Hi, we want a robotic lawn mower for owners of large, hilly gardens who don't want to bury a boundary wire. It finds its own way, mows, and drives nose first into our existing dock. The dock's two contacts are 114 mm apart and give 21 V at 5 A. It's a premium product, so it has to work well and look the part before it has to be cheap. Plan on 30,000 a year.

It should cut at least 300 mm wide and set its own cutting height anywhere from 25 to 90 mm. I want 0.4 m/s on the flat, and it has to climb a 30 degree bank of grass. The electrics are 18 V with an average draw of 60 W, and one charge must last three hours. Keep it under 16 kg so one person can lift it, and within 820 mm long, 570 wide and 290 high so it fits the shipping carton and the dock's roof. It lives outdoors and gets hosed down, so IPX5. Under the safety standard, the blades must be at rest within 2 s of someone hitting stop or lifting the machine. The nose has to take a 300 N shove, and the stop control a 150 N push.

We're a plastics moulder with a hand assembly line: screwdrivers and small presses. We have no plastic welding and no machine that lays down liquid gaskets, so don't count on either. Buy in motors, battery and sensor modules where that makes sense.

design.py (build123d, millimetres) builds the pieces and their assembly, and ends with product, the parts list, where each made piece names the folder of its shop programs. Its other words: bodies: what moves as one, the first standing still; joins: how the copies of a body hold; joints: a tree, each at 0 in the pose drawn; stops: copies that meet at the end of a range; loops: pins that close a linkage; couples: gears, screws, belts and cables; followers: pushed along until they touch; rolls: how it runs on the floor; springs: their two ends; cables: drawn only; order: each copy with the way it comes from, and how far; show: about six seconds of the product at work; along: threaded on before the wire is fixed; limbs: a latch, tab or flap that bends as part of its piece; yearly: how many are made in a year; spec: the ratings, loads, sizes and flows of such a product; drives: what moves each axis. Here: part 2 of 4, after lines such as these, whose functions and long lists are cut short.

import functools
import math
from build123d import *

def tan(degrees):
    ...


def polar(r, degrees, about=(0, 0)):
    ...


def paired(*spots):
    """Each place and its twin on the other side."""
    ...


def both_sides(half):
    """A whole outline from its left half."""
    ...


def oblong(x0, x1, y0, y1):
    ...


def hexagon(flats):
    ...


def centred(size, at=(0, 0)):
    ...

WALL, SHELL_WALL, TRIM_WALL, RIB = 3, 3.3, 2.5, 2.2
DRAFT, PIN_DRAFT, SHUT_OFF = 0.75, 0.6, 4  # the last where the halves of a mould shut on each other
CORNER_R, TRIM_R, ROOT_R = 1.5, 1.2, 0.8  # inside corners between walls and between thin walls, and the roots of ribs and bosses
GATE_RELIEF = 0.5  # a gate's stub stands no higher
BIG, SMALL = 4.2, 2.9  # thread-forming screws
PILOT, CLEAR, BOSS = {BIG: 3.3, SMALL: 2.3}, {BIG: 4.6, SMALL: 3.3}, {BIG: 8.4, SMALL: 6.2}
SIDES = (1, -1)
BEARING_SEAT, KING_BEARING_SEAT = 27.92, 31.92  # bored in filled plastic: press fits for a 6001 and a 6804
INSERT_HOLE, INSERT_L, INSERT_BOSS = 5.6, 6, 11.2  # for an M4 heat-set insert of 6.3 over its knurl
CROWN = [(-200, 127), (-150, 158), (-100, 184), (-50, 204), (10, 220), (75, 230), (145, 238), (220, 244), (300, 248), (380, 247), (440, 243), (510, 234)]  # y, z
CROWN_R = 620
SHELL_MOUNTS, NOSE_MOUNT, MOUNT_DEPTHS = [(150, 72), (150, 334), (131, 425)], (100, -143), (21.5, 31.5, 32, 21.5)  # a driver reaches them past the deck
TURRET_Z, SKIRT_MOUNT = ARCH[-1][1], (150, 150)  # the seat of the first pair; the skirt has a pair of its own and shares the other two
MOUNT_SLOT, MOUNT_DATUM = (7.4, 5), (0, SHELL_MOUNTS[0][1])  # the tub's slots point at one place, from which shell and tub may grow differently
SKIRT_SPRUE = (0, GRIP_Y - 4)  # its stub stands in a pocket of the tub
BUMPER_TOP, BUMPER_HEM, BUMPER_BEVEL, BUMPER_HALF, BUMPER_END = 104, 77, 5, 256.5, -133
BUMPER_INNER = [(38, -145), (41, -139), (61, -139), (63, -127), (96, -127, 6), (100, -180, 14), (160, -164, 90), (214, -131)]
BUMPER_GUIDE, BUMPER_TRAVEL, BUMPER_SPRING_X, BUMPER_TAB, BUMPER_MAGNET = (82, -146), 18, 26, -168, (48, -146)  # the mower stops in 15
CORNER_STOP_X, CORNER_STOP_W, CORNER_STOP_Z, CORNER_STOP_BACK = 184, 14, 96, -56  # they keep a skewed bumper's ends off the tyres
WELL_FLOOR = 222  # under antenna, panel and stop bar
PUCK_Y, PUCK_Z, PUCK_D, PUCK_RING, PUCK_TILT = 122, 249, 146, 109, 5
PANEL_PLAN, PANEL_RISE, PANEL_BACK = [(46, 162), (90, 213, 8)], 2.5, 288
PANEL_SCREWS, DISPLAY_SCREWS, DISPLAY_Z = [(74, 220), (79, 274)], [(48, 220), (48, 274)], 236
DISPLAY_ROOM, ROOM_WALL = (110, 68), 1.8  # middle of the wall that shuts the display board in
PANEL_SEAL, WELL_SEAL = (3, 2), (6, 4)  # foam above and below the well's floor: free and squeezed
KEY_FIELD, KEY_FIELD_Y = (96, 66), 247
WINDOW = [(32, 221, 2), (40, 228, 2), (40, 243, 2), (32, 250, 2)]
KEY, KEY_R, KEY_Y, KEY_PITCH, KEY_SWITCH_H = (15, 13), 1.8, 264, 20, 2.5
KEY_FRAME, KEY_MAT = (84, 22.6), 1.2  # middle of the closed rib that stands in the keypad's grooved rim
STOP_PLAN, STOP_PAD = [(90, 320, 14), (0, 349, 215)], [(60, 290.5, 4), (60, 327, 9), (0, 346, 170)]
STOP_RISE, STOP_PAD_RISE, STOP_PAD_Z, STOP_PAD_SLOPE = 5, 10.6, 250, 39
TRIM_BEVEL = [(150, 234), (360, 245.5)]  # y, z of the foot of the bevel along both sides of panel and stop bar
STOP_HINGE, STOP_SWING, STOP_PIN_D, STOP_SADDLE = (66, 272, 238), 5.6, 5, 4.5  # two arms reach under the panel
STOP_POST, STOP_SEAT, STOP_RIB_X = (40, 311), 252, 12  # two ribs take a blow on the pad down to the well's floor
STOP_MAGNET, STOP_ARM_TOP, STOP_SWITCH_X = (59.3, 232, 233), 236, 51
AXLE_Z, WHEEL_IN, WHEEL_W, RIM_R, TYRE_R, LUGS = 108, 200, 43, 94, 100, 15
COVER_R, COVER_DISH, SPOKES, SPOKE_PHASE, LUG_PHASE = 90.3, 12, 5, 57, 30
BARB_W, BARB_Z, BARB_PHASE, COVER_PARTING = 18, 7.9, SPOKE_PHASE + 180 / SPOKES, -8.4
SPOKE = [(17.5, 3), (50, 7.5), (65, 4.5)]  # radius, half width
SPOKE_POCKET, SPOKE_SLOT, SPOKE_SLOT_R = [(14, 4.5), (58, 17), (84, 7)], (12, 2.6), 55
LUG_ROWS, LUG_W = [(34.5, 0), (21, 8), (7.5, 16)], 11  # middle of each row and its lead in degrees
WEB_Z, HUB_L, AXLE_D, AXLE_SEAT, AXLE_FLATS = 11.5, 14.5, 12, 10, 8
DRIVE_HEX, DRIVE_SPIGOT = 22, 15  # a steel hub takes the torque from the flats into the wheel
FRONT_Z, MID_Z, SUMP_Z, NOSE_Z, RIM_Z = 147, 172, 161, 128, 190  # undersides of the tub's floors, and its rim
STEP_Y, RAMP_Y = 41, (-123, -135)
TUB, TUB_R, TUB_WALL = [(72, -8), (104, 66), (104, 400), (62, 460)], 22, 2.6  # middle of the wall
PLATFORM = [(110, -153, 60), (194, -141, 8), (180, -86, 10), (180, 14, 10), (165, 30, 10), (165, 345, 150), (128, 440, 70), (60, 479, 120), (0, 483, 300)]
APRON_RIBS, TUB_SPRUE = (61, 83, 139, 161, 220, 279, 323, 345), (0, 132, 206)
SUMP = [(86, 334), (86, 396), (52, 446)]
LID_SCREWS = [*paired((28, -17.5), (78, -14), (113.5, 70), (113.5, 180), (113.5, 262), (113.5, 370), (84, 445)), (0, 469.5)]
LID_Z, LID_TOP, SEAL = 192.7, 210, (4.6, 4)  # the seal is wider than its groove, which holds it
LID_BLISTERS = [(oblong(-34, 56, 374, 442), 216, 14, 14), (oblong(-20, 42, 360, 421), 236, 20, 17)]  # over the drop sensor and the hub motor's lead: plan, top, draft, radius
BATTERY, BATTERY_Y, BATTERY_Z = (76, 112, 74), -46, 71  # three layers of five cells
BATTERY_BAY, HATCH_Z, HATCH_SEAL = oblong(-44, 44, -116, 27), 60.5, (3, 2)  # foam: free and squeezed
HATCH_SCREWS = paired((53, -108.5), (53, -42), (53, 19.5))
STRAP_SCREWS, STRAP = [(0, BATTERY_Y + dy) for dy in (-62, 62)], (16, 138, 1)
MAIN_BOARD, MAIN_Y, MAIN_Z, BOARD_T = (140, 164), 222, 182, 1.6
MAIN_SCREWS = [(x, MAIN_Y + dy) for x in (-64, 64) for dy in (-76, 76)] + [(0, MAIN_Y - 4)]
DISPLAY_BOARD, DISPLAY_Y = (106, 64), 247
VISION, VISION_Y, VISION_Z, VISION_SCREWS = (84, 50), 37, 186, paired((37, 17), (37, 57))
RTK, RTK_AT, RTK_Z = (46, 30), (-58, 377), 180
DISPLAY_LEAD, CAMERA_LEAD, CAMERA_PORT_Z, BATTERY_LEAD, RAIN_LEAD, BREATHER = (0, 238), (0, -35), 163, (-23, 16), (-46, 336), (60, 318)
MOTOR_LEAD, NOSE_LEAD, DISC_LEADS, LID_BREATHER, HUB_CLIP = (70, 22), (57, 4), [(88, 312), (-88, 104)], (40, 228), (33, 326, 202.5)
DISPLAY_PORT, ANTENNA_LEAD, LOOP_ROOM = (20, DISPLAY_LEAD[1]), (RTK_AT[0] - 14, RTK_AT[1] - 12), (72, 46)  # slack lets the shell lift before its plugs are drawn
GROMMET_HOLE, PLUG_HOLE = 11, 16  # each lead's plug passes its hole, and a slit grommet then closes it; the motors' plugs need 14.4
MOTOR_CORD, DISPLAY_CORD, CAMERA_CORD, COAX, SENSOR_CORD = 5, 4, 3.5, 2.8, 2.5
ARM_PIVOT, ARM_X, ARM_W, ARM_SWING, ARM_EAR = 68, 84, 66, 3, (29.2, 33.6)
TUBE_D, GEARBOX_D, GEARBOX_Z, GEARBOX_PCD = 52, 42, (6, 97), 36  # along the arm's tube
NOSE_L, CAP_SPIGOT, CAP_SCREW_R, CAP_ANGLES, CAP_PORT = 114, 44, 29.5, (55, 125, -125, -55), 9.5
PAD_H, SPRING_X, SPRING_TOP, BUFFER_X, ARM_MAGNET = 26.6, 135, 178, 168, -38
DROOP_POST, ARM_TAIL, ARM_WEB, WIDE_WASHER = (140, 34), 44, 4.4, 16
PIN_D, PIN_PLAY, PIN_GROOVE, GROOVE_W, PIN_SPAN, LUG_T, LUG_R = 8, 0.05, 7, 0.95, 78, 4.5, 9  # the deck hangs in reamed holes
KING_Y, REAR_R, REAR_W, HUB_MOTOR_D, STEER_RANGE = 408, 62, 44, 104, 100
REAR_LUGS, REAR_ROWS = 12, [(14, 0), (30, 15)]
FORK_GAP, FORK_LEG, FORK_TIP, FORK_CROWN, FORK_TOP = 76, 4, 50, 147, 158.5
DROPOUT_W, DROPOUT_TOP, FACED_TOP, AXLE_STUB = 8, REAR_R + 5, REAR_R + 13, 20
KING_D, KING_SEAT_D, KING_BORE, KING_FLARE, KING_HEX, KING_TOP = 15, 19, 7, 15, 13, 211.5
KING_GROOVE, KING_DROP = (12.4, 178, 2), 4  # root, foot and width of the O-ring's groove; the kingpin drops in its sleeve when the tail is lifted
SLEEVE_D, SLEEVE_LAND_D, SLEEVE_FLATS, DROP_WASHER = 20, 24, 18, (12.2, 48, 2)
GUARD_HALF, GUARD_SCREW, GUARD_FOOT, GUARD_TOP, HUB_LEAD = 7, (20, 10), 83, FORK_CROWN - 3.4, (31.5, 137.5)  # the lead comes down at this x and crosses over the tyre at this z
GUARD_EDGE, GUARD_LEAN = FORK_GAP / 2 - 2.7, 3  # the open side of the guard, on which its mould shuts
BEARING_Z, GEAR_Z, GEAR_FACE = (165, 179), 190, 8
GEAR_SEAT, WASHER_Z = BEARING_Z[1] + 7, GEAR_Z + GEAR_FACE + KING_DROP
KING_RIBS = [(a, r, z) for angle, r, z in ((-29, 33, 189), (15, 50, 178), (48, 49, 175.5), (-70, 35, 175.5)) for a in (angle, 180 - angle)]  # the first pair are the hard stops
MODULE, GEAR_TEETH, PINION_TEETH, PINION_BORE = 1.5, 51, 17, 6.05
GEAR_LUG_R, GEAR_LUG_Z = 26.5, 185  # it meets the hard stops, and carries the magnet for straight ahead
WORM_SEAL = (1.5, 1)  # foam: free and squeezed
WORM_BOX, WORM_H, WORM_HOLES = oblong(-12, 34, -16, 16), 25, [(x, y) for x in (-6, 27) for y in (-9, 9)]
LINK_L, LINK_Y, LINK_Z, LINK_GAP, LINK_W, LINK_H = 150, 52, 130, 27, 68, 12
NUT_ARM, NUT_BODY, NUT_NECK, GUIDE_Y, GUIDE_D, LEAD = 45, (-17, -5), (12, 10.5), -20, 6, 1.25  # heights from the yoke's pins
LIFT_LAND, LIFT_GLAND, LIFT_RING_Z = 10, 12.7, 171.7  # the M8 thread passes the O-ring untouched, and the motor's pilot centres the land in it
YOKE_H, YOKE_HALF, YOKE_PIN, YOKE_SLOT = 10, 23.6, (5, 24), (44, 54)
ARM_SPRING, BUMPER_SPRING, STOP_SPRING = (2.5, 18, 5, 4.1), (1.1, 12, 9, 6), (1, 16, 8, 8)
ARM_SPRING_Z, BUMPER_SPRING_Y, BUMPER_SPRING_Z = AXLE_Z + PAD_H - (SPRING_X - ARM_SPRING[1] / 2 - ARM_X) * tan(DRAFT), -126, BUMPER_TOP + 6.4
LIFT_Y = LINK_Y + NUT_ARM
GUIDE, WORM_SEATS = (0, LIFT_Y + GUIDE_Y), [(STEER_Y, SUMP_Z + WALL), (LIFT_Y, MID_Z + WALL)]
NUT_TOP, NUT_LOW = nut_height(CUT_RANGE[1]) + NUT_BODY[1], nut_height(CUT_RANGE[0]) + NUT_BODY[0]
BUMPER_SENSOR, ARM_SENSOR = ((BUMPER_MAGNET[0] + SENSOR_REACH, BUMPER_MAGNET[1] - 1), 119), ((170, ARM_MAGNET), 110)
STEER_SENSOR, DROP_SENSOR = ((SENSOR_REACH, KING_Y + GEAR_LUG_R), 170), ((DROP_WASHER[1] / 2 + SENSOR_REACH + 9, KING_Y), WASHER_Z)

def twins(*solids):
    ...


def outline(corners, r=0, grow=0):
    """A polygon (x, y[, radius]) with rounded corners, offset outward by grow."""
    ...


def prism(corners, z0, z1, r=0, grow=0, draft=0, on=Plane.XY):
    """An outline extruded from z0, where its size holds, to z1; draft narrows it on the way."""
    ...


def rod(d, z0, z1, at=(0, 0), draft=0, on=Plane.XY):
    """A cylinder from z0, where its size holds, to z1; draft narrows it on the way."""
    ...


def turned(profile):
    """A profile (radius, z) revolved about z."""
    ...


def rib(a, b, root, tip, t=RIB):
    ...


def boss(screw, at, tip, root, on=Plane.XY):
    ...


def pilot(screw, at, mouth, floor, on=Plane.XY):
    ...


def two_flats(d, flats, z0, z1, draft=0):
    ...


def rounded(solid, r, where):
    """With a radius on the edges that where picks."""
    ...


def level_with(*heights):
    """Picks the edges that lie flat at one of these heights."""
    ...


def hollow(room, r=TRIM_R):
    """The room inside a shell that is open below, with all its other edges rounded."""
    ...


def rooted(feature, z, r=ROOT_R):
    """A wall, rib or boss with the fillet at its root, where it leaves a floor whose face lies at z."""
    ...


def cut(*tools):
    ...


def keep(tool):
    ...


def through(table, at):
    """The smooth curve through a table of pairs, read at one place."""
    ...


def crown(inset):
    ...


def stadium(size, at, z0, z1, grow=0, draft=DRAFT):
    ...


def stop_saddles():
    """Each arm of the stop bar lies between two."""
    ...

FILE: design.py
def gable(half, z, slope, inset, y):
    """A section across the mower whose shoulders pass through x = half at that height."""
    top = z - inset / math.cos(math.radians(slope))
    return Wire.make_polygon([(x, y, h) for x, h in both_sides([(half + 10, 200), (half + 10, top - 10 * tan(slope)), (half - 30, top + 30 * tan(slope))])])


def trim_bevel(inset):
    return Solid.make_loft([gable(PANEL_PLAN[-1][0], z, 45, inset, y) for y, z in TRIM_BEVEL], ruled=True)


def panel_body(inset):
    plan = both_sides([*PANEL_PLAN, (PANEL_PLAN[-1][0], PANEL_BACK)])
    body = prism(plan, WELL_FLOOR - inset, 262, grow=-inset, draft=PIN_DRAFT) & crown(inset - PANEL_RISE) & trim_bevel(inset)
    return body - rod(PUCK_D + 0.6 + 2 * inset, WELL_FLOOR - 5, 262, (0, PUCK_Y), -PIN_DRAFT)


def key_spots():
    return [((k - 1.5) * KEY_PITCH, KEY_Y) for k in range(4)]


def window_prism(grow):
    return prism(both_sides(WINDOW), 238, 262, grow=grow)


def frame(size, at, z0, z1, width, r=3, draft=0):
    """A closed rib about a rounded rectangle; its width holds at z0."""
    return prism(centred(size, at), z0, z1, r, width / 2, draft) - prism(centred(size, at), z0, z1, r, -width / 2, -draft)


def panel_notches():
    """For the stop bar's arms, and for the stub of the antenna cap's gate."""
    notches = [((5.4, 10), (x, PANEL_BACK), STOP_HINGE[2] + 5) for x, _ in paired(STOP_HINGE[:2])] + [((6, 10), (0, PUCK_Y + PUCK_D / 2), WELL_FLOOR + 3)]
    return [prism(centred(size, at), top, WELL_FLOOR - 1, draft=-SHUT_OFF) for size, at, top in notches]


def make_panel():
    mat = DISPLAY_Z + BOARD_T + 0.8 * KEY_MAT
    inside = [boss(SMALL, at, WELL_FLOOR, 256) for at in paired(*PANEL_SCREWS)]
    inside += [frame(KEY_FRAME, (0, KEY_Y), mat, 256, ROOM_WALL, draft=-PIN_DRAFT), frame(DISPLAY_ROOM, (0, DISPLAY_Y), WELL_FLOOR + PANEL_SEAL[1], 256, ROOM_WALL, draft=-PIN_DRAFT)]
    pads = [window_prism(2) - crown(1.6), *(prism(centred((2.4, 6), at), STOP_HINGE[2] + STOP_PIN_D / 2 + 0.2, 256, draft=-1) for at in stop_saddles())]
    with BuildPart() as room:
        add(hollow(panel_body(TRIM_WALL)))
        cut(*inside)
        fillet(room.edges(Select.NEW), ROOT_R)
    with BuildPart() as panel:
        add(panel_body(0))
        cut(room.part.cut(*pads))
        cut(prism(centred(KEY_FIELD, (0, KEY_FIELD_Y)), 240, 262, 8) - crown(0.6 - PANEL_RISE))
        stub = prism(centred((7, 2 * GATE_RELIEF), (0, WINDOW[0][1])), 238, 262, 0.3, 0.15)  # room for the window's gate
        cut((window_prism(0.15) + stub) - crown(-0.1), window_prism(-2), *panel_notches(),
            *(prism(centred(KEY, at), 243, 262, KEY_R, 0.3) for at in key_spots()),
            *(pilot(SMALL, at, WELL_FLOOR, WELL_FLOOR + 17) for at in paired(*PANEL_SCREWS)))
    return panel.part


def make_display_window():
    with BuildPart() as window:
        add(window_prism(0) & crown(0.4 - PANEL_RISE))
        cut(crown(-0.15))
    return window.part


def make_keypad():
    top = through(CROWN, KEY_Y) + PANEL_RISE + 0.4 - DISPLAY_Z - BOARD_T
    with BuildPart() as keypad:
        add([prism(centred(KEY_FRAME), 0, KEY_MAT, 3), frame(KEY_FRAME, (0, 0), 0, 3.6, ROOM_WALL + 2.4)])
        cut(frame(KEY_FRAME, (0, 0), KEY_MAT, 3.6, ROOM_WALL - 0.4))  # its lips grip the panel's rib
        for x, _ in key_spots():
            height = top - x * x / 2 / CROWN_R
            key = [(*corner, KEY_R) for corner in centred(KEY, (x, 0))]
            add([prism(key, KEY_MAT, 3, grow=1.6, draft=42), prism(key, 2.4, height, draft=DRAFT)])  # each key stands on a thin web
            cut(prism(key, 0, 1.1, grow=0.9), prism(key, 1.1, 2.6, grow=0.9, draft=42))
            cut(prism(key, 2.6, height - 2, grow=-1.4, draft=DRAFT) - rod(4, KEY_SWITCH_H + 0.2, height, (x, 0), -1))
    return keypad.part


def room_seal(thickness):
    """It follows the wall of the display's room, and goes over the board's four bosses."""
    spots = [(x, y - DISPLAY_Y) for x, y in paired(*DISPLAY_SCREWS)]
    return frame(DISPLAY_ROOM, (0, 0), 0, thickness, 5).fuse(*(rod(13.5, 0, thickness, at) for at in spots)).cut(*(rod(BOSS[SMALL] + 0.4, 0, thickness, at) for at in spots))


def make_panel_seal():
    with BuildPart() as seal:
        add(room_seal(PANEL_SEAL[0]))
    return seal.part


def make_well_seal():
    with BuildPart() as seal:
        add(frame(DISPLAY_ROOM, (0, 0), 0, WELL_SEAL[0], 8, 6))
    return seal.part


def stop_body(inset):
    plan = both_sides([(STOP_PLAN[0][0], PANEL_BACK + 0.6), *STOP_PLAN])
    wings = prism(plan, WELL_FLOOR - inset, 270, grow=-inset, draft=PIN_DRAFT) & crown(inset - STOP_RISE) & trim_bevel(inset)
    pad = prism(both_sides(STOP_PAD), STOP_PAD_Z - inset, 262, grow=-inset * 0.9, draft=25) & crown(inset - STOP_PAD_RISE)
    ends = Solid.extrude(Face(gable(STOP_PAD[0][0], STOP_PAD_Z + 0.5, STOP_PAD_SLOPE, inset, PANEL_BACK - 5)), (0, 80, 0))
    if inset != TRIM_WALL:
        return wings + (pad & ends)
    ribs = twins(rib((STOP_RIB_X, PANEL_BACK), (STOP_RIB_X, STOP_PLAN[-1][1]), 262, WELL_FLOOR - 5))
    first, *rooms = [hollow(room) for body in (wings, pad & ends) for room in body.cut(*ribs).solids()]
    return first.fuse(*rooms)


def under_stop_bar():
    """Its foot lands flat on the well's floor when it is pressed; its front ends at the hinge's height."""
    _, y, z = STOP_HINGE
    floor = prism(centred((300, 300), (0, y)), 150, WELL_FLOOR).rotate(Axis((0, y, z), (1, 0, 0)), STOP_SWING)
    front = prism([(y - 40, 200), (y - 40, z), (PANEL_BACK + 4, z), (PANEL_BACK + 7, 200)], -150, 150, on=Plane.YZ)
    return floor + front


def make_stop_bar():
    (x, y, z), (u, v, w) = STOP_HINGE, STOP_MAGNET
    inside = [rod(BOSS[BIG], WELL_FLOOR - SHELL_WALL, 262, at, -PIN_DRAFT) for at in paired(STOP_POST)]
    inside += [rib((a - da, b - db), (a + da, b + db), 262, STOP_SEAT) for a, b in paired(STOP_POST) for da, db in ((10, 0), (0, 10))]
    arm = [rib((x, y - 4), (x, PANEL_BACK + 2), z, z + dz, 4) for dz in (-4, 4)]
    arm += [rib((x, y), (x, y - 11), STOP_ARM_TOP, w - 3, 3.4), rib((x, y - 9.5), (u + 1.6, v + 3.2), STOP_ARM_TOP, w - 3, 3.4),
            prism(oblong(u - 2.4, u + 3.4, v - 4.8, v + 4.8), STOP_ARM_TOP, w - 4.5, 1, draft=PIN_DRAFT)]
    with BuildPart() as bar:
        add(stop_body(0))
        cut(stop_body(TRIM_WALL), under_stop_bar())
        add([part & crown(1.2 - STOP_PAD_RISE) for part in inside])
        add(twins(*arm, rod(STOP_PIN_D, x - 7, x + 7, (y, z), on=Plane.YZ), rib((x, PANEL_BACK + 1), (x, 332), 256, z, 2.4) & stop_body(1)))
        cut(*(pilot(BIG, at, WELL_FLOOR - SHELL_WALL, WELL_FLOOR + 30) for at in paired(STOP_POST)),
            *twins(prism(centred((3.1, 6.1), (u, v)), w - 3, STOP_ARM_TOP, draft=-PIN_DRAFT)))
    return bar.part


# ================================================================ front wheel, about its axis z, from the inner face outward
def petal(rows):
    return [*((r, -w) for r, w in rows), *reversed(rows)]


def hub_bore(z0, z1):
    return two_flats(AXLE_SEAT + 0.1, AXLE_FLATS + 0.1, z0, z1)


def rim_drum():
    mid = WEB_Z + WALL / 2
    return turned([(0, 0), (RIM_R - mid * tan(DRAFT), 0), (RIM_R, mid), (RIM_R - (WHEEL_W - mid) * tan(DRAFT), WHEEL_W), (0, WHEEL_W)])


def catch_window():
    """A finger of the mould comes through the web and leaves a ledge in the rim, for a barb of the cover."""
    ledge = WHEEL_W - BARB_Z + 0.1
    return prism(centred((8, BARB_W + 3), (COVER_R + 0.5, 0)), ledge, 0, draft=-SHUT_OFF) & rod(2 * COVER_R + 2.8, 0, ledge, draft=PIN_DRAFT)


def make_front_wheel():
    seat, face, spoke_top = WHEEL_W - 10, WEB_Z + WALL, WHEEL_W - COVER_DISH - 0.6
    with BuildPart() as wheel:
        add(rim_drum())
        cut(*(rounded(room, CORNER_R, level_with(WEB_Z, face)) for room in (rod(2 * COVER_R + 1.6, 0, WEB_Z, draft=DRAFT), rod(2 * COVER_R + 0.5, WHEEL_W, face, draft=PIN_DRAFT))))
        with PolarLocations(0, SPOKES, BARB_PHASE):
            cut(catch_window())
        add(rooted(prism(hexagon(DRIVE_HEX), 2.5, WEB_Z + 1, 0.3, 2.8, -DRAFT), WEB_Z, TRIM_R))
        with PolarLocations(0, 2 * SPOKES, SPOKE_PHASE + 18):
            add([rib((8, 0), (COVER_R + 1.5, 0), WEB_Z + 1, 3), rib((COVER_R - 4, 0), (COVER_R + 1.5, 0), face - 1, seat)])
        with PolarLocations(0, SPOKES, SPOKE_PHASE):
            add(rooted(prism(petal(SPOKE), spoke_top, face - 1, grow=-0.1, draft=-2), face, TRIM_R))
            cut(hollow(prism(petal([(23, 1.4), (50, 5.3), (62.6, 2.8)]), WEB_Z, spoke_top - 2.5, draft=2), ROOT_R),
                stadium(SPOKE_SLOT, (SPOKE_SLOT_R, 0), spoke_top - 1, spoke_top, draft=-3))
        cut(prism(hexagon(DRIVE_HEX), WEB_Z, 0, 1, 0.1, -PIN_DRAFT), rod(DRIVE_SPIGOT + 0.2, WEB_Z, face))
    return wheel.part


def make_wheel_hub():
    """The nut clamps it, not the plastic, against the shaft's shoulder."""
    with BuildPart() as hub:
        add([prism(hexagon(DRIVE_HEX), 0, WEB_Z, 1), rod(DRIVE_SPIGOT, WEB_Z, HUB_L)])
        cut(hub_bore(0, HUB_L))
    return hub.part


def lug(z, length, r0, r1):
    """A six-sided tread block on the x axis, widest and highest at z."""
    z0, z1, end = z - length / 2, z + length / 2, LUG_W / 2 - 1.2
    block = prism(both_sides([(end, z0), (LUG_W / 2, z), (end, z1)]), r0, r1 + 1, draft=11, on=Plane.YZ)
    return block & turned([(r0 - 1, z0), (r1 - 0.3, z0), (r1, z), (r1 - 0.3, z1), (r0 - 1, z1)])


def make_front_tyre():
    width = WHEEL_W - 1
    with BuildPart() as tyre:
        add(turned([(80, 0), (TYRE_R - 2.5, 0), (TYRE_R - 0.2, 3), (TYRE_R, width / 2), (TYRE_R - 0.2, width - 3), (TYRE_R - 2.5, width), (80, width)]))
        add([Rot(0, 0, LUG_PHASE + lead + k * 360 / LUGS) * lug(z, 14, TYRE_R - 3, AXLE_Z) for z, lead in LUG_ROWS for k in range(LUGS)])
        cut(rim_drum())
    return tyre.part


def cover_dish(sink, r=0):
    """What the five-pointed dish and its pockets take out of the cover, whose face is z = 0. r: the radius along the pockets' sides."""
    def star(tip, mid, z):
        return Wire.make_polygon([(*polar(mid if k % 2 else tip, SPOKE_PHASE + k * 180 / SPOKES), z - sink) for k in range(2 * SPOKES)])

    dish = Solid.make_loft([star(86, 66, 0), star(16, 15, -COVER_DISH)], ruled=True)
    pocket = Solid.make_loft([Pos(0, 0, z - sink) * outline(petal(rows), grow=sink * 0.7) for rows, z in ((SPOKE_POCKET, 0), (SPOKE, -COVER_DISH - 1))], ruled=True)
    with BuildPart() as dished:
        add(dish)
        with PolarLocations(0, SPOKES, SPOKE_PHASE):
            add(pocket)
        if r:
            fillet(dished.edges(Select.NEW).sort_by(SortBy.LENGTH)[-2 * SPOKES:], r)
    return dished.part


def make_wheel_cover():
    thick = 2.6
    bead = turned([(COVER_R - 1, -BARB_Z), (COVER_R + 0.7, -BARB_Z), (COVER_R + 0.7, -8.6), (COVER_R - 0.5, -9.9), (COVER_R - 1, -9.9)])
    with BuildPart() as cover:
        add(turned([(0, 0), (COVER_R - 0.8, 0), (COVER_R - 0.2, -0.6), (COVER_R, -BARB_Z), (COVER_R, -8.9), (COVER_R - 0.3, -10),
                    (COVER_R - 1.8, -10), (COVER_R - 2, -thick), (0, -thick)]))
        fillet(cover.edges().filter_by(level_with(-thick)), CORNER_R)
        cut(*(prism(oblong(COVER_R - GATE_RELIEF, COVER_R + 5, -20, 20), COVER_PARTING, z, draft=-PIN_DRAFT) for z in (-11, 1)))  # a flat for the gate
        with PolarLocations(0, SPOKES, BARB_PHASE):
            add(bead & prism(centred((9, BARB_W), (COVER_R, 0)), -11, 0))
        add(cover_dish(thick, TRIM_R))
        cut(cover_dish(0))
        with PolarLocations(0, SPOKES, SPOKE_PHASE):
            cut(prism(petal(SPOKE), -20, 0, grow=0.5))
        add(turned([(10, -COVER_DISH - 1), (10.4, 0.7 - COVER_DISH), (11.6, 0.7 - COVER_DISH), (12, -COVER_DISH - 1)]))
    return cover.part


# ================================================================ chassis
def sump(inset):
    """The floor is lower round the kingpin."""
    return rounded(prism(both_sides(SUMP), SUMP_Z + inset, MID_Z + WALL + inset, 12, -inset, -2), CORNER_R + WALL - inset, level_with(SUMP_Z + inset))


def under_tub(rise=0):
    """All that lies under the tub's stepped floor."""
    foot, head = CORNER_R + (WALL - rise) / 2, CORNER_R + rise / 2
    steps = [(-200, 40), (-200, NOSE_Z + rise), (RAMP_Y[1] - rise * 0.55, NOSE_Z + rise, foot), (RAMP_Y[0] - rise * 0.55, FRONT_Z + rise, head),
             (STEP_Y - 1 - rise, FRONT_Z + rise, foot), (STEP_Y - rise, MID_Z + rise, head), (520, MID_Z + rise), (520, 40)]
    return prism(steps, -250, 250, on=Plane.YZ)


def spring_cup(inset):
    top = SPRING_TOP + WALL - inset
    return rounded(rod(27 - 2 * inset, top, FRONT_Z - inset, (SPRING_X, 0), -1), ROOT_R + WALL - inset, level_with(top))


def turret(inset):
    return rounded(rod(20 - 2 * inset * 0.9, TURRET_Z - inset, MID_Z - inset, SHELL_MOUNTS[0], -1), ROOT_R, level_with(TURRET_Z - inset))


def lug_plate(x, y, z, root):
    """A plate whose outer face lies at x, from its root to a round end about a pin at (y, z)."""
    way, inner = math.copysign(1, z - root), x - math.copysign(LUG_T, x)
    side = prism([(y - LUG_R - 2, root), (y - LUG_R, z + way * LUG_R, LUG_R - 1), (y + LUG_R, z + way * LUG_R, LUG_R - 1), (y + LUG_R + 9, root)], x - 9, x + 9, on=Plane.YZ)
    return side & prism(oblong(x, inner, y - 40, y + 40), root, z + way * 12, draft=PIN_DRAFT)


def arm_lug(side):
    """Behind the left arm's ears or ahead of them."""
    root, inner, outer = FRONT_Z + 1, HATCH_SCREWS[0][0] - 3, ARM_PIVOT + LUG_R
    face = prism([(inner - 1, root), (inner, AXLE_Z - LUG_R), (outer, AXLE_Z - LUG_R, LUG_R - 1), (outer + 3, root)], -PIN_SPAN, PIN_SPAN, on=Plane.XZ)
    return face & prism(oblong(inner - 9, outer + 9, side * PIN_SPAN / 2, side * (PIN_SPAN / 2 - LUG_T)), root, AXLE_Z - 12, draft=PIN_DRAFT)


def arm_pin_hole(side):
    return rod(PIN_D + 0.1, -side * (PIN_SPAN / 2 - 7), -side * 520, (ARM_PIVOT, AXLE_Z), on=Plane.XZ)


def link_pin_holes(d):
    """The left side's."""
    return [rod(d, 28, 300, (LINK_Y, z), on=Plane.YZ) for z in (LINK_Z, LINK_Z + LINK_GAP)]


def bumper_spring_seat():
    """The left one: a rib with a ramp that draws the spring in as the bumper is raised, between two cheeks."""
    x, r, root, wall = BUMPER_SPRING_X, BUMPER_SPRING[1] / 2 + 0.4, FRONT_Z + 1, BATTERY_BAY[0][1] - 1
    top, foot = BUMPER_SPRING_Z + r, BUMPER_SPRING_Z - r
    side = prism([(wall, root), (-139.4, root), (-139, top), (BUMPER_SPRING_Y, top), (BUMPER_SPRING_Y + 0.15, foot), (wall, foot - 18)], x - 5, x + 5, on=Plane.YZ)
    ribs = [side & rib((x, -150), (x, -100), root, foot - 19, 3.4), *(rib((x + dx, BUMPER_SPRING_Y - 5), (x + dx, wall), root, foot + 1.5, 2.4) for dx in (-r - 1.1, r + 1.1))]
    return [part & under_tub(1) for part in ribs]


def corner_stop():
    """The left one: a pad that faces the bumper's inner edge at the end of its travel, and a gusset square behind it."""
    a, b, root = Vector(BUMPER_INNER[-2][:2]), Vector(BUMPER_INNER[-1]), FRONT_Z + 1
    along = (b - a).normalized()
    back, half = Vector(-along.Y, along.X), along * CORNER_STOP_W / 2
    pad = a + along * (CORNER_STOP_X - a.X) / along.X + Vector(0, BUMPER_TRAVEL) + back * 1.2
    heel = pad + back * (CORNER_STOP_BACK - pad.Y) / back.Y
    side = prism([(pad.Y - 4, root), (pad.Y - 4, CORNER_STOP_Z), (pad.Y + 6, CORNER_STOP_Z), (heel.Y, FRONT_Z - 5), (heel.Y, root)], 0, BUMPER_HALF, on=Plane.YZ)
    face, gusset = [rib(tuple(p)[:2], tuple(q)[:2], root, CORNER_STOP_Z, 3.2) for p, q in ((pad - half, pad + half), (pad, heel))]
    with BuildPart() as stop:
        add(face)
        add(gusset & side)
        fillet([edge for edge in stop.edges(Select.NEW) if not level_with(root, CORNER_STOP_Z)(edge)], TRIM_R)
        add(rooted(gusset & side, FRONT_Z, TRIM_R))
        keep(under_tub(1))
    return stop.part


def mount_slot(at, z):
    way = math.degrees(math.atan2(at[1] - MOUNT_DATUM[1], at[0] - MOUNT_DATUM[0]))
    return Pos(*at) * Rot(0, 0, way) * stadium(MOUNT_SLOT, (0, 0), z - 0.5, z + WALL + 0.5, draft=0)


def camera_port():
    return rod(GROMMET_HOLE, -TUB[0][1] - 4, 220, (0, CAMERA_PORT_Z), on=Plane.XZ)


def rtk_screws():
    return [(RTK_AT[0] + dx, RTK_AT[1]) for dx in (4 - RTK[0] / 2, RTK[0] / 2 - 4)]


def bump_seat():
    """Of the buffer that the arm's pad meets at the end of its upward swing."""
    edge = BUFFER_X + 4.2
    return AXLE_Z + (edge - ARM_PIVOT) * tan(ARM_SWING) + (PAD_H - (edge - ARM_X) * tan(DRAFT)) / math.cos(math.radians(ARM_SWING)) + 3


def droop_seat():
    """Of the washer that the arm's forked web meets when the wheel hangs."""
    edge = DROOP_POST[0] + 0.4 * WIDE_WASHER
    return AXLE_Z - (edge - ARM_PIVOT) * tan(ARM_SWING) - ARM_WEB / 2 + (edge - ARM_X) * tan(PIN_DRAFT)


def worm_screws():
    return [(x, y + dy, z - WALL) for y, z in WORM_SEATS for x, dy in WORM_HOLES]


def on_wall(at):
    """The nearest point of the tub's wall."""
    return tuple(outline(both_sides(TUB), TUB_R).closest_points(at)[0])[:2]


def pilaster(y, grow, z0, z1, draft, heel=0):
    """On the battery bay's wall, for a screw of the hatch. heel: the radius of its corners in that wall."""
    r = INSERT_BOSS / 2 + 0.2
    x0, x1 = BATTERY_BAY[1][0] + 0.8, HATCH_SCREWS[0][0] + r
    return prism([(x0, y - r), (x1, y - r, r - 0.2), (x1, y + r, r - 0.2), (x0, y + r)], z0, z1, heel, grow, draft)


def bay_wall(mouth, root):
    """Round the battery, with its pilasters."""
    with BuildPart() as bay:
        add(prism(BATTERY_BAY, mouth, root, 6, 2.4, -PIN_DRAFT) - prism(BATTERY_BAY, mouth, root, 6, draft=PIN_DRAFT))
        add(twins(*(pilaster(y, 0, mouth, root, -PIN_DRAFT) for _, y in HATCH_SCREWS[::2])))
        fillet([edge for edge in bay.edges(Select.NEW) if not level_with(mouth, root)(edge)], CORNER_R)
    return bay.part

def make_tub(pin_hole=PIN_D):
    plan, low, high = both_sides(TUB), FRONT_Z + 1, MID_Z + 1
    floor_at = lambda at: FRONT_Z if at[1] < STEP_Y else SUMP_Z if at[1] > SUMP[0][1] and abs(at[0]) < 80 and at[1] < SUMP[2][1] - 4 else MID_Z
    stands = [*((at, MAIN_Z) for at in MAIN_SCREWS), *((at, VISION_Z) for at in VISION_SCREWS), *((at, RTK_Z) for at in rtk_screws()), STEER_SENSOR, DROP_SENSOR]
    hangers = [(at, z) for (x, y), z in (BUMPER_SENSOR, ARM_SENSOR) for at in paired((x, y))]
    with BuildPart() as tub:
        # floors and wall
        add(prism(both_sides(PLATFORM), MID_Z, NOSE_Z - 1, draft=-PIN_DRAFT) + prism(both_sides(PLATFORM), MID_Z, MID_Z + WALL))
        keep(under_tub(WALL))
        add([rod(17, MID_Z, MID_Z + WALL, at) for at in paired(SHELL_MOUNTS[2])])
        wall = prism(plan, RIM_Z, 140, TUB_R, TUB_WALL / 2, -PIN_DRAFT) - prism(plan, RIM_Z, 140, TUB_R, -TUB_WALL / 2, PIN_DRAFT)
        add(wall - under_tub(1))
        fillet(tub.edges(Select.NEW), TUB_WALL / 2)
        cut(under_tub())
        add(sump(0) & under_tub(1))
        fillet(tub.edges(Select.NEW), CORNER_R)
        cut(sump(WALL))
        fillet(tub.edges(Select.NEW), CORNER_R + WALL)
        # posts for the lid, ribs, seats for the boards
        add([part for at in LID_SCREWS for part in (rooted(boss(BIG, at, LID_Z, floor_at(at) + 1), floor_at(at) + WALL), rib(at, on_wall(at), floor_at(at) + 1, RIM_Z - 5, 2.8))])
        x, y, z = HUB_CLIP
        add([rod(6.2, high, TUB_SPRUE[2], TUB_SPRUE, DRAFT), rib((x - 5.5, y), (x + 5.5, y), high, TUB_SPRUE[2], WALL) - rib((x, y - 4), (x, y + 4), z + 4, z - MOTOR_CORD / 2, MOTOR_CORD)])
        add(twins(*(rib((48, y), (176, y), low, FRONT_Z + 16) for y in (-72, -56, -24)),
                  rib((86, 20), (168, 20), low, FRONT_Z + 16), rib((BUFFER_X - 7, -24), (BUFFER_X - 7, 20), low, FRONT_Z + 15), *(rib((x, -72), (x, -24), low, FRONT_Z + 13) for x in (66, 100, 152)),
                  *(rib(on_wall((104, y)), (160, y), high, RIM_Z - 6) for y in APRON_RIBS), rib((160, APRON_RIBS[0]), (160, APRON_RIBS[-1]), high, RIM_Z - 9),
                  rib((100, 406), (SHELL_MOUNTS[2][0] + 4, SHELL_MOUNTS[2][1] - 9), high, RIM_Z - 6), rib((36, STEP_Y), (36, 76), high, VISION_Z - 4),
                  rooted(spring_cup(0), FRONT_Z + WALL, CORNER_R), rooted(turret(0), MID_Z + WALL, CORNER_R), rib((36, 124), (36, 326), high, MAIN_Z - 4.5)))
        add([rib((-103, y), (103, y), high, MAIN_Z - 4) for y in (124, 196, 246, 326)])
        cut(*twins(spring_cup(WALL), turret(WALL)))
        add([boss(SMALL, at, z, floor_at(at) + 1) for at, z in stands])
        # kingpin housing and its hard stops
        king = (0, KING_Y)
        add([rooted(rod(39, GEAR_SEAT, SUMP_Z + 1, king, -PIN_DRAFT), SUMP_Z + WALL, CORNER_R), rod(38, SUMP_Z - 1.5, SUMP_Z + 1, king),
             *(rooted(rib(polar(18, a, king), polar(r, a, king), SUMP_Z + 1, z, 3), SUMP_Z + WALL) for a, r, z in KING_RIBS),
             rooted(rib((-85, KING_Y - 32.6), (85, KING_Y - 32.6), SUMP_Z + 1, MID_Z + 3.5, 2.6), SUMP_Z + WALL)])
        cut(rod(33.2, SUMP_Z - 1.5, SUMP_Z - 0.5, king, 35), rod(33.2, GEAR_SEAT, GEAR_SEAT - 1, king, 35))
        cut(rod(KING_BEARING_SEAT, SUMP_Z - 2, BEARING_Z[0] + 7, king), rod(KING_BEARING_SEAT, BEARING_Z[1], 190, king), rod(28.5, BEARING_Z[1] + 1, SUMP_Z, king, 1))
        # battery bay
        bay_mouth = HATCH_Z + HATCH_SEAL[1]
        add(rooted(bay_wall(bay_mouth, low), FRONT_Z, TRIM_R))
        add([*(rod(INSERT_BOSS, HATCH_Z, bay_mouth + 1, at) for at in HATCH_SCREWS),
             *(boss(SMALL, at, BATTERY_Z, low) for at in STRAP_SCREWS),
             *(rib((0, y), (0, wall_y), low, BATTERY_Z + 2, 3) for (_, y), wall_y in zip(STRAP_SCREWS, (-117, 28))),
             *twins(*(rib((BATTERY[0] / 2 + 0.2, BATTERY_Y + dy), (45, BATTERY_Y + dy), low, BATTERY_Z + 12, 3) for dy in (-36, 36)),
                    rib((14, BATTERY_Y - BATTERY[1] / 2 - 0.3), (14, -117), low, BATTERY_Z + 12, 3),
                    rib((12, BATTERY_Y + BATTERY[1] / 2 + 0.3), (12, 28), low, BATTERY_Z + 12, 3))])
        # lugs for arms and links, buffers, bumper guides, sensor posts, the lift's guide
        x, y = HATCH_SCREWS[-2]
        add(twins(arm_lug(1), rooted(arm_lug(-1), FRONT_Z, CORNER_R), rooted(arm_lug(1), FRONT_Z, CORNER_R) & prism(centred((400, PIN_SPAN - LUG_T)), AXLE_Z + PAD_H, low),
                  rib((x, y + 4), (x, PIN_SPAN / 2 - 2), low, AXLE_Z - LUG_R + 1, 3.2),
                  rooted(lug_plate(PIN_SPAN / 2, LINK_Y, LINK_Z, high), MID_Z, TRIM_R), rib((PIN_SPAN / 2 - 2.2, 29), (PIN_SPAN / 2 - 2.2, LINK_Y - 7), high, LINK_Z - 2, 3.4) - (prism(centred((200, 60), (0, STEP_Y - 32)), low, 200)),
                  boss(BIG, DROOP_POST, droop_seat(), low), rooted(rod(12, bump_seat(), low, (BUFFER_X, 0), -PIN_DRAFT), FRONT_Z),
                  rod(12, BUMPER_TOP + 0.2, NOSE_Z + 1, BUMPER_GUIDE, -PIN_DRAFT), rod(8.1, BUMPER_TOP - WALL - 0.2, BUMPER_TOP + 1, BUMPER_GUIDE),
                  rib((BUMPER_GUIDE[0], BUMPER_GUIDE[1] + 4), (BUMPER_GUIDE[0], -128), low, BUMPER_TOP + 0.2, 3) & under_tub(1),
                  *bumper_spring_seat(), corner_stop()))
        add([*(boss(SMALL, at, z, (NOSE_Z if at[1] < RAMP_Y[1] else FRONT_Z) + 1) for at, z in hangers), rod(11, NUT_TOP, high, GUIDE, -PIN_DRAFT),
             *(rib((0, LIFT_Y + 6.4 * s), (0, LIFT_Y + 12 * s), high, NUT_TOP + YOKE_H, 3) for s in SIDES)])
        # a pocket for the gasket under each worm motor, which stands on four bosses
        for y, z in WORM_SEATS:
            with Locations((0, y, z)):
                cut(prism(WORM_BOX, -WORM_SEAL[1], 0.1, 3, 0.3).cut(*(rod(5.8, -2, 1, at) for at in WORM_HOLES)))
        add(rod(LIFT_GLAND + 2.9, LIFT_RING_Z - 2.2, MID_Z + 0.5, (0, LIFT_Y)))
        # holes
        cut(*(pilot(BIG, at, LID_Z, MID_Z + 2) for at in LID_SCREWS), *(rod(5, FRONT_Z, MID_Z - 1, at, 1) for at in LID_SCREWS if at[1] < STEP_Y),
            *(pilot(SMALL, at, z, max(floor_at(at) + 1.2, z - 20)) for at, z in stands),
            *(pilot(SMALL, at, z, z + (10.5 if at[1] < RAMP_Y[1] else 22)) for at, z in hangers),
            *(pilot(SMALL, at, BATTERY_Z, BATTERY_Z + 22) for at in STRAP_SCREWS),
            *(rod(4.2, low + WALL, z + 24.5, at, PIN_DRAFT) for at, z in (*((at, BATTERY_Z) for at in STRAP_SCREWS), *hangers[2:])),
            *(rod(3.4, FRONT_Z, VISION_Z - 22.5, at, PIN_DRAFT) for at in VISION_SCREWS if at[1] < STEP_Y),
            rod(3.4, SUMP_Z, DROP_SENSOR[1] - 22.5, DROP_SENSOR[0], PIN_DRAFT), *(pilot(BIG, at, BUMPER_TOP - WALL - 0.2, NOSE_Z) for at in paired(BUMPER_GUIDE)),
            *(rod(INSERT_HOLE, HATCH_Z, HATCH_Z + INSERT_L + 1, at).fuse(rod(4.4, HATCH_Z + INSERT_L + 1, HATCH_Z + 10, at, 1)) for at in HATCH_SCREWS),
            *twins(*(pilaster(y, -2.2, HATCH_Z + 13, low + WALL, -PIN_DRAFT, 2.2 + TRIM_R) for _, y in HATCH_SCREWS[::2])),
            *twins(pilot(BIG, DROOP_POST, droop_seat(), droop_seat() + 19), rod(4.6, low + WALL, droop_seat() + 21.5, DROOP_POST, PIN_DRAFT),
                   rod(4, bump_seat(), bump_seat() + WALL, (BUFFER_X, 0)), rod(7, low + WALL, bump_seat() + WALL, (BUFFER_X, 0), PIN_DRAFT),
                   *(arm_pin_hole(side) & arm_lug(side) for side in SIDES), *link_pin_holes(pin_hole),
                   mount_slot(SHELL_MOUNTS[0], TURRET_Z - WALL), mount_slot(NOSE_MOUNT, NOSE_Z), *(mount_slot(at, MID_Z) for at in (SKIRT_MOUNT, *SHELL_MOUNTS[1:])),
                   *(rod(PLUG_HOLE, FRONT_Z - 1, low + WALL, at) for at in (MOTOR_LEAD, NOSE_LEAD))),
            *(rod(3.4, z - 1, z + 4, (x, y)) for x, y, z in worm_screws()),
            *(rod(PLUG_HOLE, MID_Z - 1, high + WALL, at) for at in DISC_LEADS), rod(PLUG_HOLE, FRONT_Z - 1, low + WALL, BATTERY_LEAD), rod(5, MID_Z - 1, high + WALL, BREATHER),
            rod(9, MID_Z, MID_Z + GATE_RELIEF + 0.3, SKIRT_SPRUE, 30),
            rod(LIFT_LAND + 0.4, LIFT_RING_Z - 3, high, (0, LIFT_Y)), rod(LIFT_GLAND, LIFT_RING_Z - 1, high + WALL, (0, LIFT_Y)),
            rod(GUIDE_D - 0.06, NUT_TOP, NUT_TOP + 12, GUIDE), rod(4.6, NUT_TOP, MID_Z, GUIDE, 1), camera_port())
    return tub.part


def lid_dome(inset):
    edge = CORNER_R + (WALL - inset) / 2
    with BuildPart() as dome:
        add(rounded(prism(both_sides(TUB), LID_Z + 1.5, LID_TOP - inset, TUB_R, -1.6 - inset * 0.95, 16), edge, level_with(LID_TOP - inset)))
        for (plan, top, draft, r), root in zip(LID_BLISTERS, (CORNER_R, TRIM_R)):
            add(rounded(prism(plan, LID_TOP - 4, top - inset, r, -inset, draft), edge, level_with(top - inset)))
            if not inset:
                fillet(dome.edges(Select.NEW), root)
    return dome.part


def make_lid():
    plan, lip, dome = both_sides(TUB), RIM_Z - 4, lid_dome(0)
    room = lid_dome(WALL)
    with BuildPart() as lid:
        add(prism(plan, LID_Z, LID_Z + WALL, TUB_R, 4.4))
        add(dome)
        fillet(lid.edges(Select.NEW), CORNER_R)
        add([*(rod(9.6, LID_Z, LID_Z + WALL, at) for at in LID_SCREWS), *(rib(at, on_wall(at), LID_Z, LID_Z + WALL, 9.4) for at in LID_SCREWS)])
        add([prism(plan, LID_Z, lip, TUB_R, 4.4, 1), rooted(frame(DISPLAY_ROOM, (0, DISPLAY_Y), LID_TOP - 1, WELL_FLOOR - SHELL_WALL - WELL_SEAL[1], 2.4, 6, DRAFT), LID_TOP, TRIM_R)])
        cut(rounded(prism(plan, LID_Z, lip, TUB_R, 2.1, -1) - prism(plan, LID_Z, lip, TUB_R, -2.1, 1), ROOT_R, level_with(LID_Z)))
        cut(room, prism(plan, LID_Z + 1.5, lip, TUB_R, -1.6 - WALL * 0.95, -1))
        cut(*(rod(CLEAR[BIG], LID_Z, LID_Z + WALL, at) for at in LID_SCREWS),
            *(rod(d, 200, 212, at) for d, at in ((GROMMET_HOLE, ANTENNA_LEAD), (GROMMET_HOLE, RAIN_LEAD), (PLUG_HOLE, DISPLAY_PORT), (5, LID_BREATHER))))
    return lid.part


def make_lid_seal():
    with BuildPart() as seal:
        add(prism(both_sides(TUB), 0, SEAL[1], TUB_R, SEAL[0] / 2))
        cut(prism(both_sides(TUB), 0, SEAL[1], TUB_R, -SEAL[0] / 2))
    return seal.part


def make_hatch():
    with BuildPart() as hatch:
        add([prism(BATTERY_BAY, -WALL, 0, 6, 5), *(rod(15, -WALL, 0, at) for at in HATCH_SCREWS)])
        add(prism(BATTERY_BAY, 0, 5, 6, -1.6, 2) - prism(BATTERY_BAY, 0, 5, 6, -3.8, -2))
        add([rib((-41, BATTERY_Y + dy), (41, BATTERY_Y + dy), 0, 4) for dy in (-35, 0, 35)])
        cut(*(rod(4.5, -WALL, 0, at) for at in HATCH_SCREWS))
    return hatch.part


def make_hatch_seal():
    with BuildPart() as seal:
        add(prism(BATTERY_BAY, 0, HATCH_SEAL[0], 6, 3.2))
        cut(prism(BATTERY_BAY, 0, HATCH_SEAL[0], 6, -1.2))
    return seal.part


def make_motor_seal():
    with BuildPart() as seal:
        add(prism(WORM_BOX, 0, WORM_SEAL[0], 3))
        cut(rod(LIFT_GLAND - 0.1, 0, WORM_SEAL[0]), *(rod(6, 0, WORM_SEAL[0], at) for at in WORM_HOLES))
    return seal.part


def make_battery_strap():
    with BuildPart() as strap:
        with BuildSketch():
            RectangleRounded(*STRAP[:2], 4)
            with Locations(*((x, y - BATTERY_Y) for x, y in STRAP_SCREWS)):
                Circle(CLEAR[SMALL] / 2, mode=Mode.SUBTRACT)
        extrude(amount=STRAP[2])
    return strap.part


def pin_profile():
    """With the groove for a DIN 6799 clip."""
    r, neck, groove, end = (PIN_D - PIN_PLAY) / 2, PIN_GROOVE / 2, -PIN_SPAN - 0.2, -PIN_SPAN - 4
    return [(0, 2.6), (5.9, 2.6), (6.5, 2), (6.5, 0), (r, 0), (r, groove), (neck, groove), (neck, groove - GROOVE_W), (r, groove - GROOVE_W), (r, end + 0.8), (r - 0.8, end), (0, end)]


def make_pivot_pin():
    with BuildPart() as pin:
        add(turned(pin_profile()))
    return pin.part


# ================================================================ front arm, about the wheel's axis z, from its open end outward
def cap_spots():
    return [polar(CAP_SCREW_R, a) for a in CAP_ANGLES]


def gearbox_spots():
    return [polar(GEARBOX_PCD / 2, 45 + 90 * k) for k in range(4)]


def ear_hole(side):
    return rod(10, side * (ARM_EAR[0] - 1), side * 90, (0, ARM_PIVOT - ARM_X), on=Plane.YZ)


def make_swing_arm():
    wall_z, eye, (inner, outer) = GEARBOX_Z[1], ARM_PIVOT - ARM_X - LUG_R, ARM_EAR
    post = DROOP_POST[1], DROOP_POST[0] - ARM_X
    ear = prism(both_sides([(13, 0), (LUG_R, eye, LUG_R - 1)]), inner - 1, outer + 1, on=Plane.YZ) & prism(oblong(inner, outer, -20, 20), 0, eye, draft=PIN_DRAFT)
    gusset = prism([(20, 0), (outer, 0), (outer - 0.3, 12), (20, 40)], -20, 20, on=Plane.XZ)
    with BuildPart() as arm:
        add(rod(34.4, wall_z, NOSE_L, draft=DRAFT))
        add([rod(7.6, wall_z, NOSE_L, at, DRAFT) for at in gearbox_spots()])
        fillet(arm.edges(Select.NEW).filter_by(lambda edge: not level_with(wall_z, NOSE_L)(edge)), TRIM_R)
        add(rod(TUBE_D, 0, wall_z + WALL, draft=DRAFT))
        fillet(arm.edges(Select.NEW), ROOT_R)
        add(rib((ARM_MAGNET, 0), (ARM_TAIL, 0), 0, ARM_W, ARM_WEB))
        fillet(arm.edges(Select.NEW).filter_by(lambda edge: not level_with(0)(edge)), ROOT_R)
        add([prism(oblong(-outer, outer, -13, 13), 0, WALL, draft=DRAFT), *twins(ear, *(gusset & rib((15, y), (40, y), 0, 40, WALL) for y in (-11, 11)))])
        add([rod(11, 0, ARM_W, (ARM_MAGNET, 0), PIN_DRAFT), prism(oblong(-10, 10, -PAD_H, PAD_H), 0, BUFFER_X - ARM_X + 8, draft=DRAFT), *(rod(8.4, 0, 14, at, DRAFT) for at in cap_spots())])
        cut(rod(TUBE_D - 2 * WALL, 0, wall_z, draft=DRAFT), rod(CAP_SPIGOT + 4, 0, WALL, draft=DRAFT), rod(24, wall_z, NOSE_L))
        cut(turned([(0, wall_z + WALL), (BEARING_SEAT / 2, wall_z + WALL), (BEARING_SEAT / 2, NOSE_L - 0.6), (14.6, NOSE_L), (0, NOSE_L)]))
        cut(*(ear_hole(side) for side in SIDES), prism(centred((BOSS[BIG] + 1.2, 12), (post[0], 0)), post[1] - 5.5, ARM_W, draft=-PIN_DRAFT),
            rod(6.4, 0, ARM_W - 6, (ARM_MAGNET, 0), PIN_DRAFT), rod(6.15, ARM_W - 3, ARM_W, (ARM_MAGNET, 0)),
            *(rod(3.3, wall_z, NOSE_L, at, -PIN_DRAFT) for at in gearbox_spots()), *(pilot(SMALL, at, 0, 11.5) for at in cap_spots()))
    return arm.part


def make_arm_cap():
    r = CAP_SPIGOT / 2
    with BuildPart() as cap:
        add([rod(TUBE_D, -WALL, 0), *(rod(10, -WALL, 0, at) for at in cap_spots())])
        add(turned([(r - 2.2, 0), (r, 0), (r - 0.05, 3), (r - 0.6, 4), (r - 2, 4)]))
        cut(rod(PLUG_HOLE, -WALL, 0, (0, CAP_PORT)), *(rod(CLEAR[SMALL], -WALL, 0, at) for at in cap_spots()))
    return cap.part


# ================================================================ rear fork and steering, about the kingpin's axis
def fork_cup(inset):
    return prism(centred((FORK_GAP + 2 * FORK_LEG + 2, 80)), FORK_TIP - inset, FORK_CROWN + 5 - inset, grow=-inset * 1.06, draft=1.5)


def fork_outline(grow=0):
    """As seen from the side."""
    return prism(both_sides([(13, FORK_TIP, 5), (24, FORK_CROWN + 2), (23.9, FORK_CROWN + 6)]), -110, 110, grow=grow, on=Plane.YZ)


def fork_casting():
    """With stock on the leg tips and in the kingpin's seat."""
    with BuildPart() as fork:
        add(fork_cup(0))
        cut(fork_cup(5) - prism(oblong(-50, 50, -30, 30), FORK_CROWN - 8, FORK_CROWN).cut(prism(oblong(-60, 60, -19.5, 19.5), FORK_CROWN, FORK_CROWN - 9, draft=-4)))
        keep(fork_outline())
        add([rod(30, FORK_CROWN + 4, FORK_TOP, draft=2), *(prism([(12 * s, FORK_CROWN + 4), ((FORK_GAP / 2 - 1) * s, FORK_CROWN + 4), (12 * s, FORK_TOP - 1)], -2, 2, on=Plane.XZ) for s in SIDES)])
        cut(rod(KING_SEAT_D - 1, FORK_CROWN - 1, FORK_TOP, draft=2))
    return fork.part


def guard_spots():
    return [(GUARD_SCREW[0], side * GUARD_SCREW[1]) for side in SIDES]


def make_fork():
    with BuildPart() as fork:
        add(fork_casting())
        cut(prism(centred((FORK_GAP, 80)), 40, FACED_TOP), *twins(prism(oblong(FORK_GAP / 2 + FORK_LEG, 60, -40, 40), 40, FACED_TOP)))
        cut(prism(centred((120, DROPOUT_W)), 40, DROPOUT_TOP), rod(KING_SEAT_D, FORK_CROWN - 1, FORK_TOP),
            *(rod(CLEAR[SMALL], FORK_CROWN - 1, FORK_CROWN + 6, at) for at in guard_spots()))
    return fork.part


def guard_body(inset):
    """A trough over the tyre and down the left leg, which closes it."""
    (x, z), gap, top = HUB_LEAD, MOTOR_CORD / 2 + 2.2 - inset, GUARD_TOP
    side = [(inset - 8.2, top + inset), (inset - 8, z - gap), (x - gap - 0.8, z - gap, 10 + inset), (x - gap + 0.1, GUARD_FOOT - inset), (60, GUARD_FOOT - inset), (60, top + inset)]
    return prism(side, -20, 20, on=Plane.XZ) & prism(centred((200, 2 * (GUARD_HALF - inset))), top + inset, GUARD_FOOT - 5, draft=DRAFT)


def beyond_guard():
    edge = [(GUARD_EDGE - (z - GUARD_FOOT) * tan(GUARD_LEAN), z) for z in (GUARD_FOOT - 10, FORK_CROWN + 10)]
    return prism([*edge, *((70, z) for _, z in reversed(edge))], -30, 30, on=Plane.XZ)


def make_cable_guard():
    trough = rounded(guard_body(2), 1, lambda edge: edge.center().X < FORK_GAP / 2 and not level_with(GUARD_TOP + 2, GUARD_FOOT - 2)(edge))
    with BuildPart() as guard:
        add(guard_body(0))
        add([rod(BOSS[SMALL] + 0.4, GUARD_TOP, z, at, DRAFT) for at in guard_spots() for z in (FORK_CROWN, FORK_CROWN - 11)])
        cut(trough, beyond_guard(), *(pilot(SMALL, at, FORK_CROWN, FORK_CROWN - 9.2) for at in guard_spots()))
    return guard.part


def kingpin_profile():
    """Radius and height, from the head to the thread's end. The washer lands on the shoulder."""
    seat, journal = KING_SEAT_D / 2 + 0.015, KING_D / 2 - 0.025
    return [(11, FORK_CROWN - 3), (11, FORK_CROWN), (seat, FORK_CROWN), (seat, FORK_TOP - 1.5), (seat - 0.5, FORK_TOP - 0.5), (journal, FORK_TOP - 0.5),
            (journal, WASHER_Z - 0.3), (journal - 0.3, WASHER_Z), (5.3, WASHER_Z), (5.3, WASHER_Z + 1.6), (6, WASHER_Z + 1.6), (6, KING_TOP - 0.8), (5.2, KING_TOP)]


def make_kingpin():
    (root, foot, width), head = KING_GROOVE, FORK_CROWN - 3
    with BuildPart() as pin:
        add(turned([(KING_BORE / 2, head + (KING_FLARE - KING_BORE) / 2), (KING_FLARE / 2, head), *kingpin_profile(), (KING_BORE / 2, KING_TOP)]))
        cut(rod(2 * KING_D, foot, foot + width) - rod(root, foot, foot + width))
        cut(rod(2 * KING_D, GEAR_SEAT - 0.4, KING_TOP) - Rot(0, 0, 90) * prism(hexagon(KING_HEX - 0.08), GEAR_SEAT - 0.4, KING_TOP))
    return pin.part


def sleeve_profile():
    """Outside, from the foot that stands on the fork and leads the seal's lip on; the shoulder touches the bearing's inner ring only."""
    land, journal, top = SLEEVE_LAND_D / 2, SLEEVE_D / 2 + 0.005, GEAR_Z + GEAR_FACE - 0.2
    return [(land - 0.5, FORK_TOP), (land, FORK_TOP + 1.2), (land, BEARING_Z[0] - 0.8), (land - 0.4, BEARING_Z[0]), (journal, BEARING_Z[0]), (journal, top - 0.6), (journal - 0.35, top)]


def make_steering_sleeve():
    """It turns in the bearings, and turns the kingpin by the hexagon in which that slides."""
    outside = sleeve_profile()
    top = outside[-1][1]
    with BuildPart() as sleeve:
        add(turned([(0, GEAR_SEAT), (KING_D / 2, GEAR_SEAT), (KING_D / 2, FORK_TOP + 1.5), (KING_D / 2 + 0.6, FORK_TOP), *outside, (0, top)]))
        cut(Rot(0, 0, 90) * prism(hexagon(KING_HEX), GEAR_SEAT, top) & rod(KING_D, GEAR_SEAT, top), *twins(prism(oblong(SLEEVE_FLATS / 2, SLEEVE_D, -10, 10), GEAR_SEAT, top)))
    return sleeve.part


def make_kingpin_washer():
    """It carries the drop magnet, and lands on the gear when the wheel hangs."""
    bore, outside, thickness = DROP_WASHER
    with BuildPart() as washer:
        with BuildSketch():
            Circle(outside / 2)
            Circle(bore / 2, mode=Mode.SUBTRACT)
        extrude(amount=thickness)
    return washer.part


def spur_teeth(teeth, backlash=0.25):
    """Involute outline, 20 degrees, with a tooth on +x."""
    pitch, edges = MODULE * teeth / 2, []
    base, root, tip = pitch * math.cos(math.radians(20)), pitch - 1.25 * MODULE, pitch + MODULE
    roll = lambda r: math.degrees(math.tan(a := math.acos(min(base / r, 1))) - a)
    half = lambda r: 90 / teeth - math.degrees(backlash / 4 / pitch) + roll(pitch) - roll(r)
    start = max(root, base)
    radii = [start, (start + tip) / 2, tip]
    for k in range(teeth):
        a, following = k * 360 / teeth, (k + 1) * 360 / teeth
        rising, falling = [polar(r, a - half(r)) for r in radii], [polar(r, a + half(r)) for r in reversed(radii)]
        gap = [falling[-1], *([polar(root, a + half(root) + 0.6), polar(root, following - half(root) - 0.6)] if root < base else []), polar(start, following - half(start))]
        edges += [Edge.make_three_point_arc(*rising), Edge.make_line(rising[-1], falling[0]), Edge.make_three_point_arc(*falling), *Wire.make_polygon(gap, close=False).edges()]
    return Face(Wire(edges))


def make_steering_gear():
    hub, lug_end = GEAR_SEAT - GEAR_Z, GEAR_LUG_Z - GEAR_Z
    with BuildPart() as gear:
        extrude(Rot(0, 0, 90) * spur_teeth(GEAR_TEETH), GEAR_FACE, dir=(0, 0, 1))
        cut(rod(66.6, 0, GEAR_FACE - WALL, draft=2))
        add([turned([(0, hub), (11.7, hub), (12.6, hub + 1), (12.75, GEAR_FACE - 1), (0, GEAR_FACE - 1)]), rod(10.6, lug_end, GEAR_FACE - 1, (0, GEAR_LUG_R), -DRAFT)])
        with PolarLocations(0, 6):
            add(rib((11.5, 0), (34, 0), GEAR_FACE - 1, 1))
        cut(two_flats(SLEEVE_D - 0.2, SLEEVE_FLATS - 0.2, hub, GEAR_FACE), pilot(SMALL, (0, GEAR_LUG_R), lug_end, GEAR_FACE - WALL))
    return gear.part


def d_shaft(d, z0, z1):
    return rod(d, z0, z1) - prism(oblong(d / 2 - 0.5, d, -d, d), z0, z1)


def make_steering_pinion():
    with BuildPart() as pinion:
        extrude(Rot(0, 0, 90) * spur_teeth(PINION_TEETH), GEAR_FACE, dir=(0, 0, 1))
        cut(d_shaft(PINION_BORE, 0, GEAR_FACE))
    return pinion.part


def make_rear_tyre():
    with BuildPart() as tyre:
        add(turned([(40, 0), (REAR_R - 7, 0), (REAR_R - 5, 4), (REAR_R - 5, REAR_W - 4), (REAR_R - 7, REAR_W), (40, REAR_W)]))
        add([Rot(0, 0, lead + k * 360 / REAR_LUGS) * lug(z, 22, REAR_R - 7, REAR_R) for z, lead in REAR_ROWS for k in range(REAR_LUGS)])
        cut(rod(HUB_MOTOR_D + 0.1, 0, REAR_W))
    return tyre.part


# ================================================================ lift
def link_holes(d):
    """The left side's two pin holes, and the slot for the yoke."""
    r, inner = YOKE_PIN[0] / 2 + 0.1, LINK_W / 2 - 14
    slot = prism(oblong(YOKE_SLOT[0] - r, YOKE_SLOT[1] + r, -r, r), inner, 80, r - 0.05, on=Plane.YZ)
    return [slot, *(rod(d, inner, 80, (y, 0), on=Plane.YZ) for y in (0, LINK_L))]


def make_lift_link(pin_hole=PIN_D):
    """About its front pin; it runs along +y."""
    outer, inner, eye, bar = LINK_W / 2, LINK_W / 2 - 10, 7.5, (88, 116)
    plan = [(inner, -10), (outer, -10), (outer, LINK_L + 10), (inner, LINK_L + 10), (inner, bar[1], 6), (-inner, bar[1], 6), (-inner, LINK_L + 10),
            (-outer, LINK_L + 10), (-outer, -10), (-inner, -10), (-inner, bar[0], 6), (inner, bar[0], 6)]
    side = prism(oblong(0, LINK_L, -LINK_H / 2, LINK_H / 2), -40, 40, on=Plane.YZ).fuse(*(rod(2 * eye, -40, 40, (y, 0), on=Plane.YZ) for y in (0, LINK_L)))
    side += prism([(20, 0), (YOKE_SLOT[0] - 6, -7), (YOKE_SLOT[1] + 6, -7), (80, 0), (YOKE_SLOT[1] + 6, 7), (YOKE_SLOT[0] - 6, 7)], -40, 40, on=Plane.YZ)
    with BuildPart() as link:
        add([prism(plan, 0, z, draft=DRAFT) for z in (-eye - 1, eye + 1)])
        keep(side)
        floor = WALL - LINK_H / 2
        pockets = [*(oblong(inner + 2.8, outer - 2.8, *span) for span in ((9, 37), (61, 99), (102, 141))), oblong(1.4, inner - 0.5, bar[0] + 2.8, bar[1] - 2.8)]
        cut(*twins(*(rounded(prism(pocket, floor, eye, 2, draft=-1), CORNER_R, level_with(floor)) for pocket in pockets), *link_holes(pin_hole)))
    return link.part
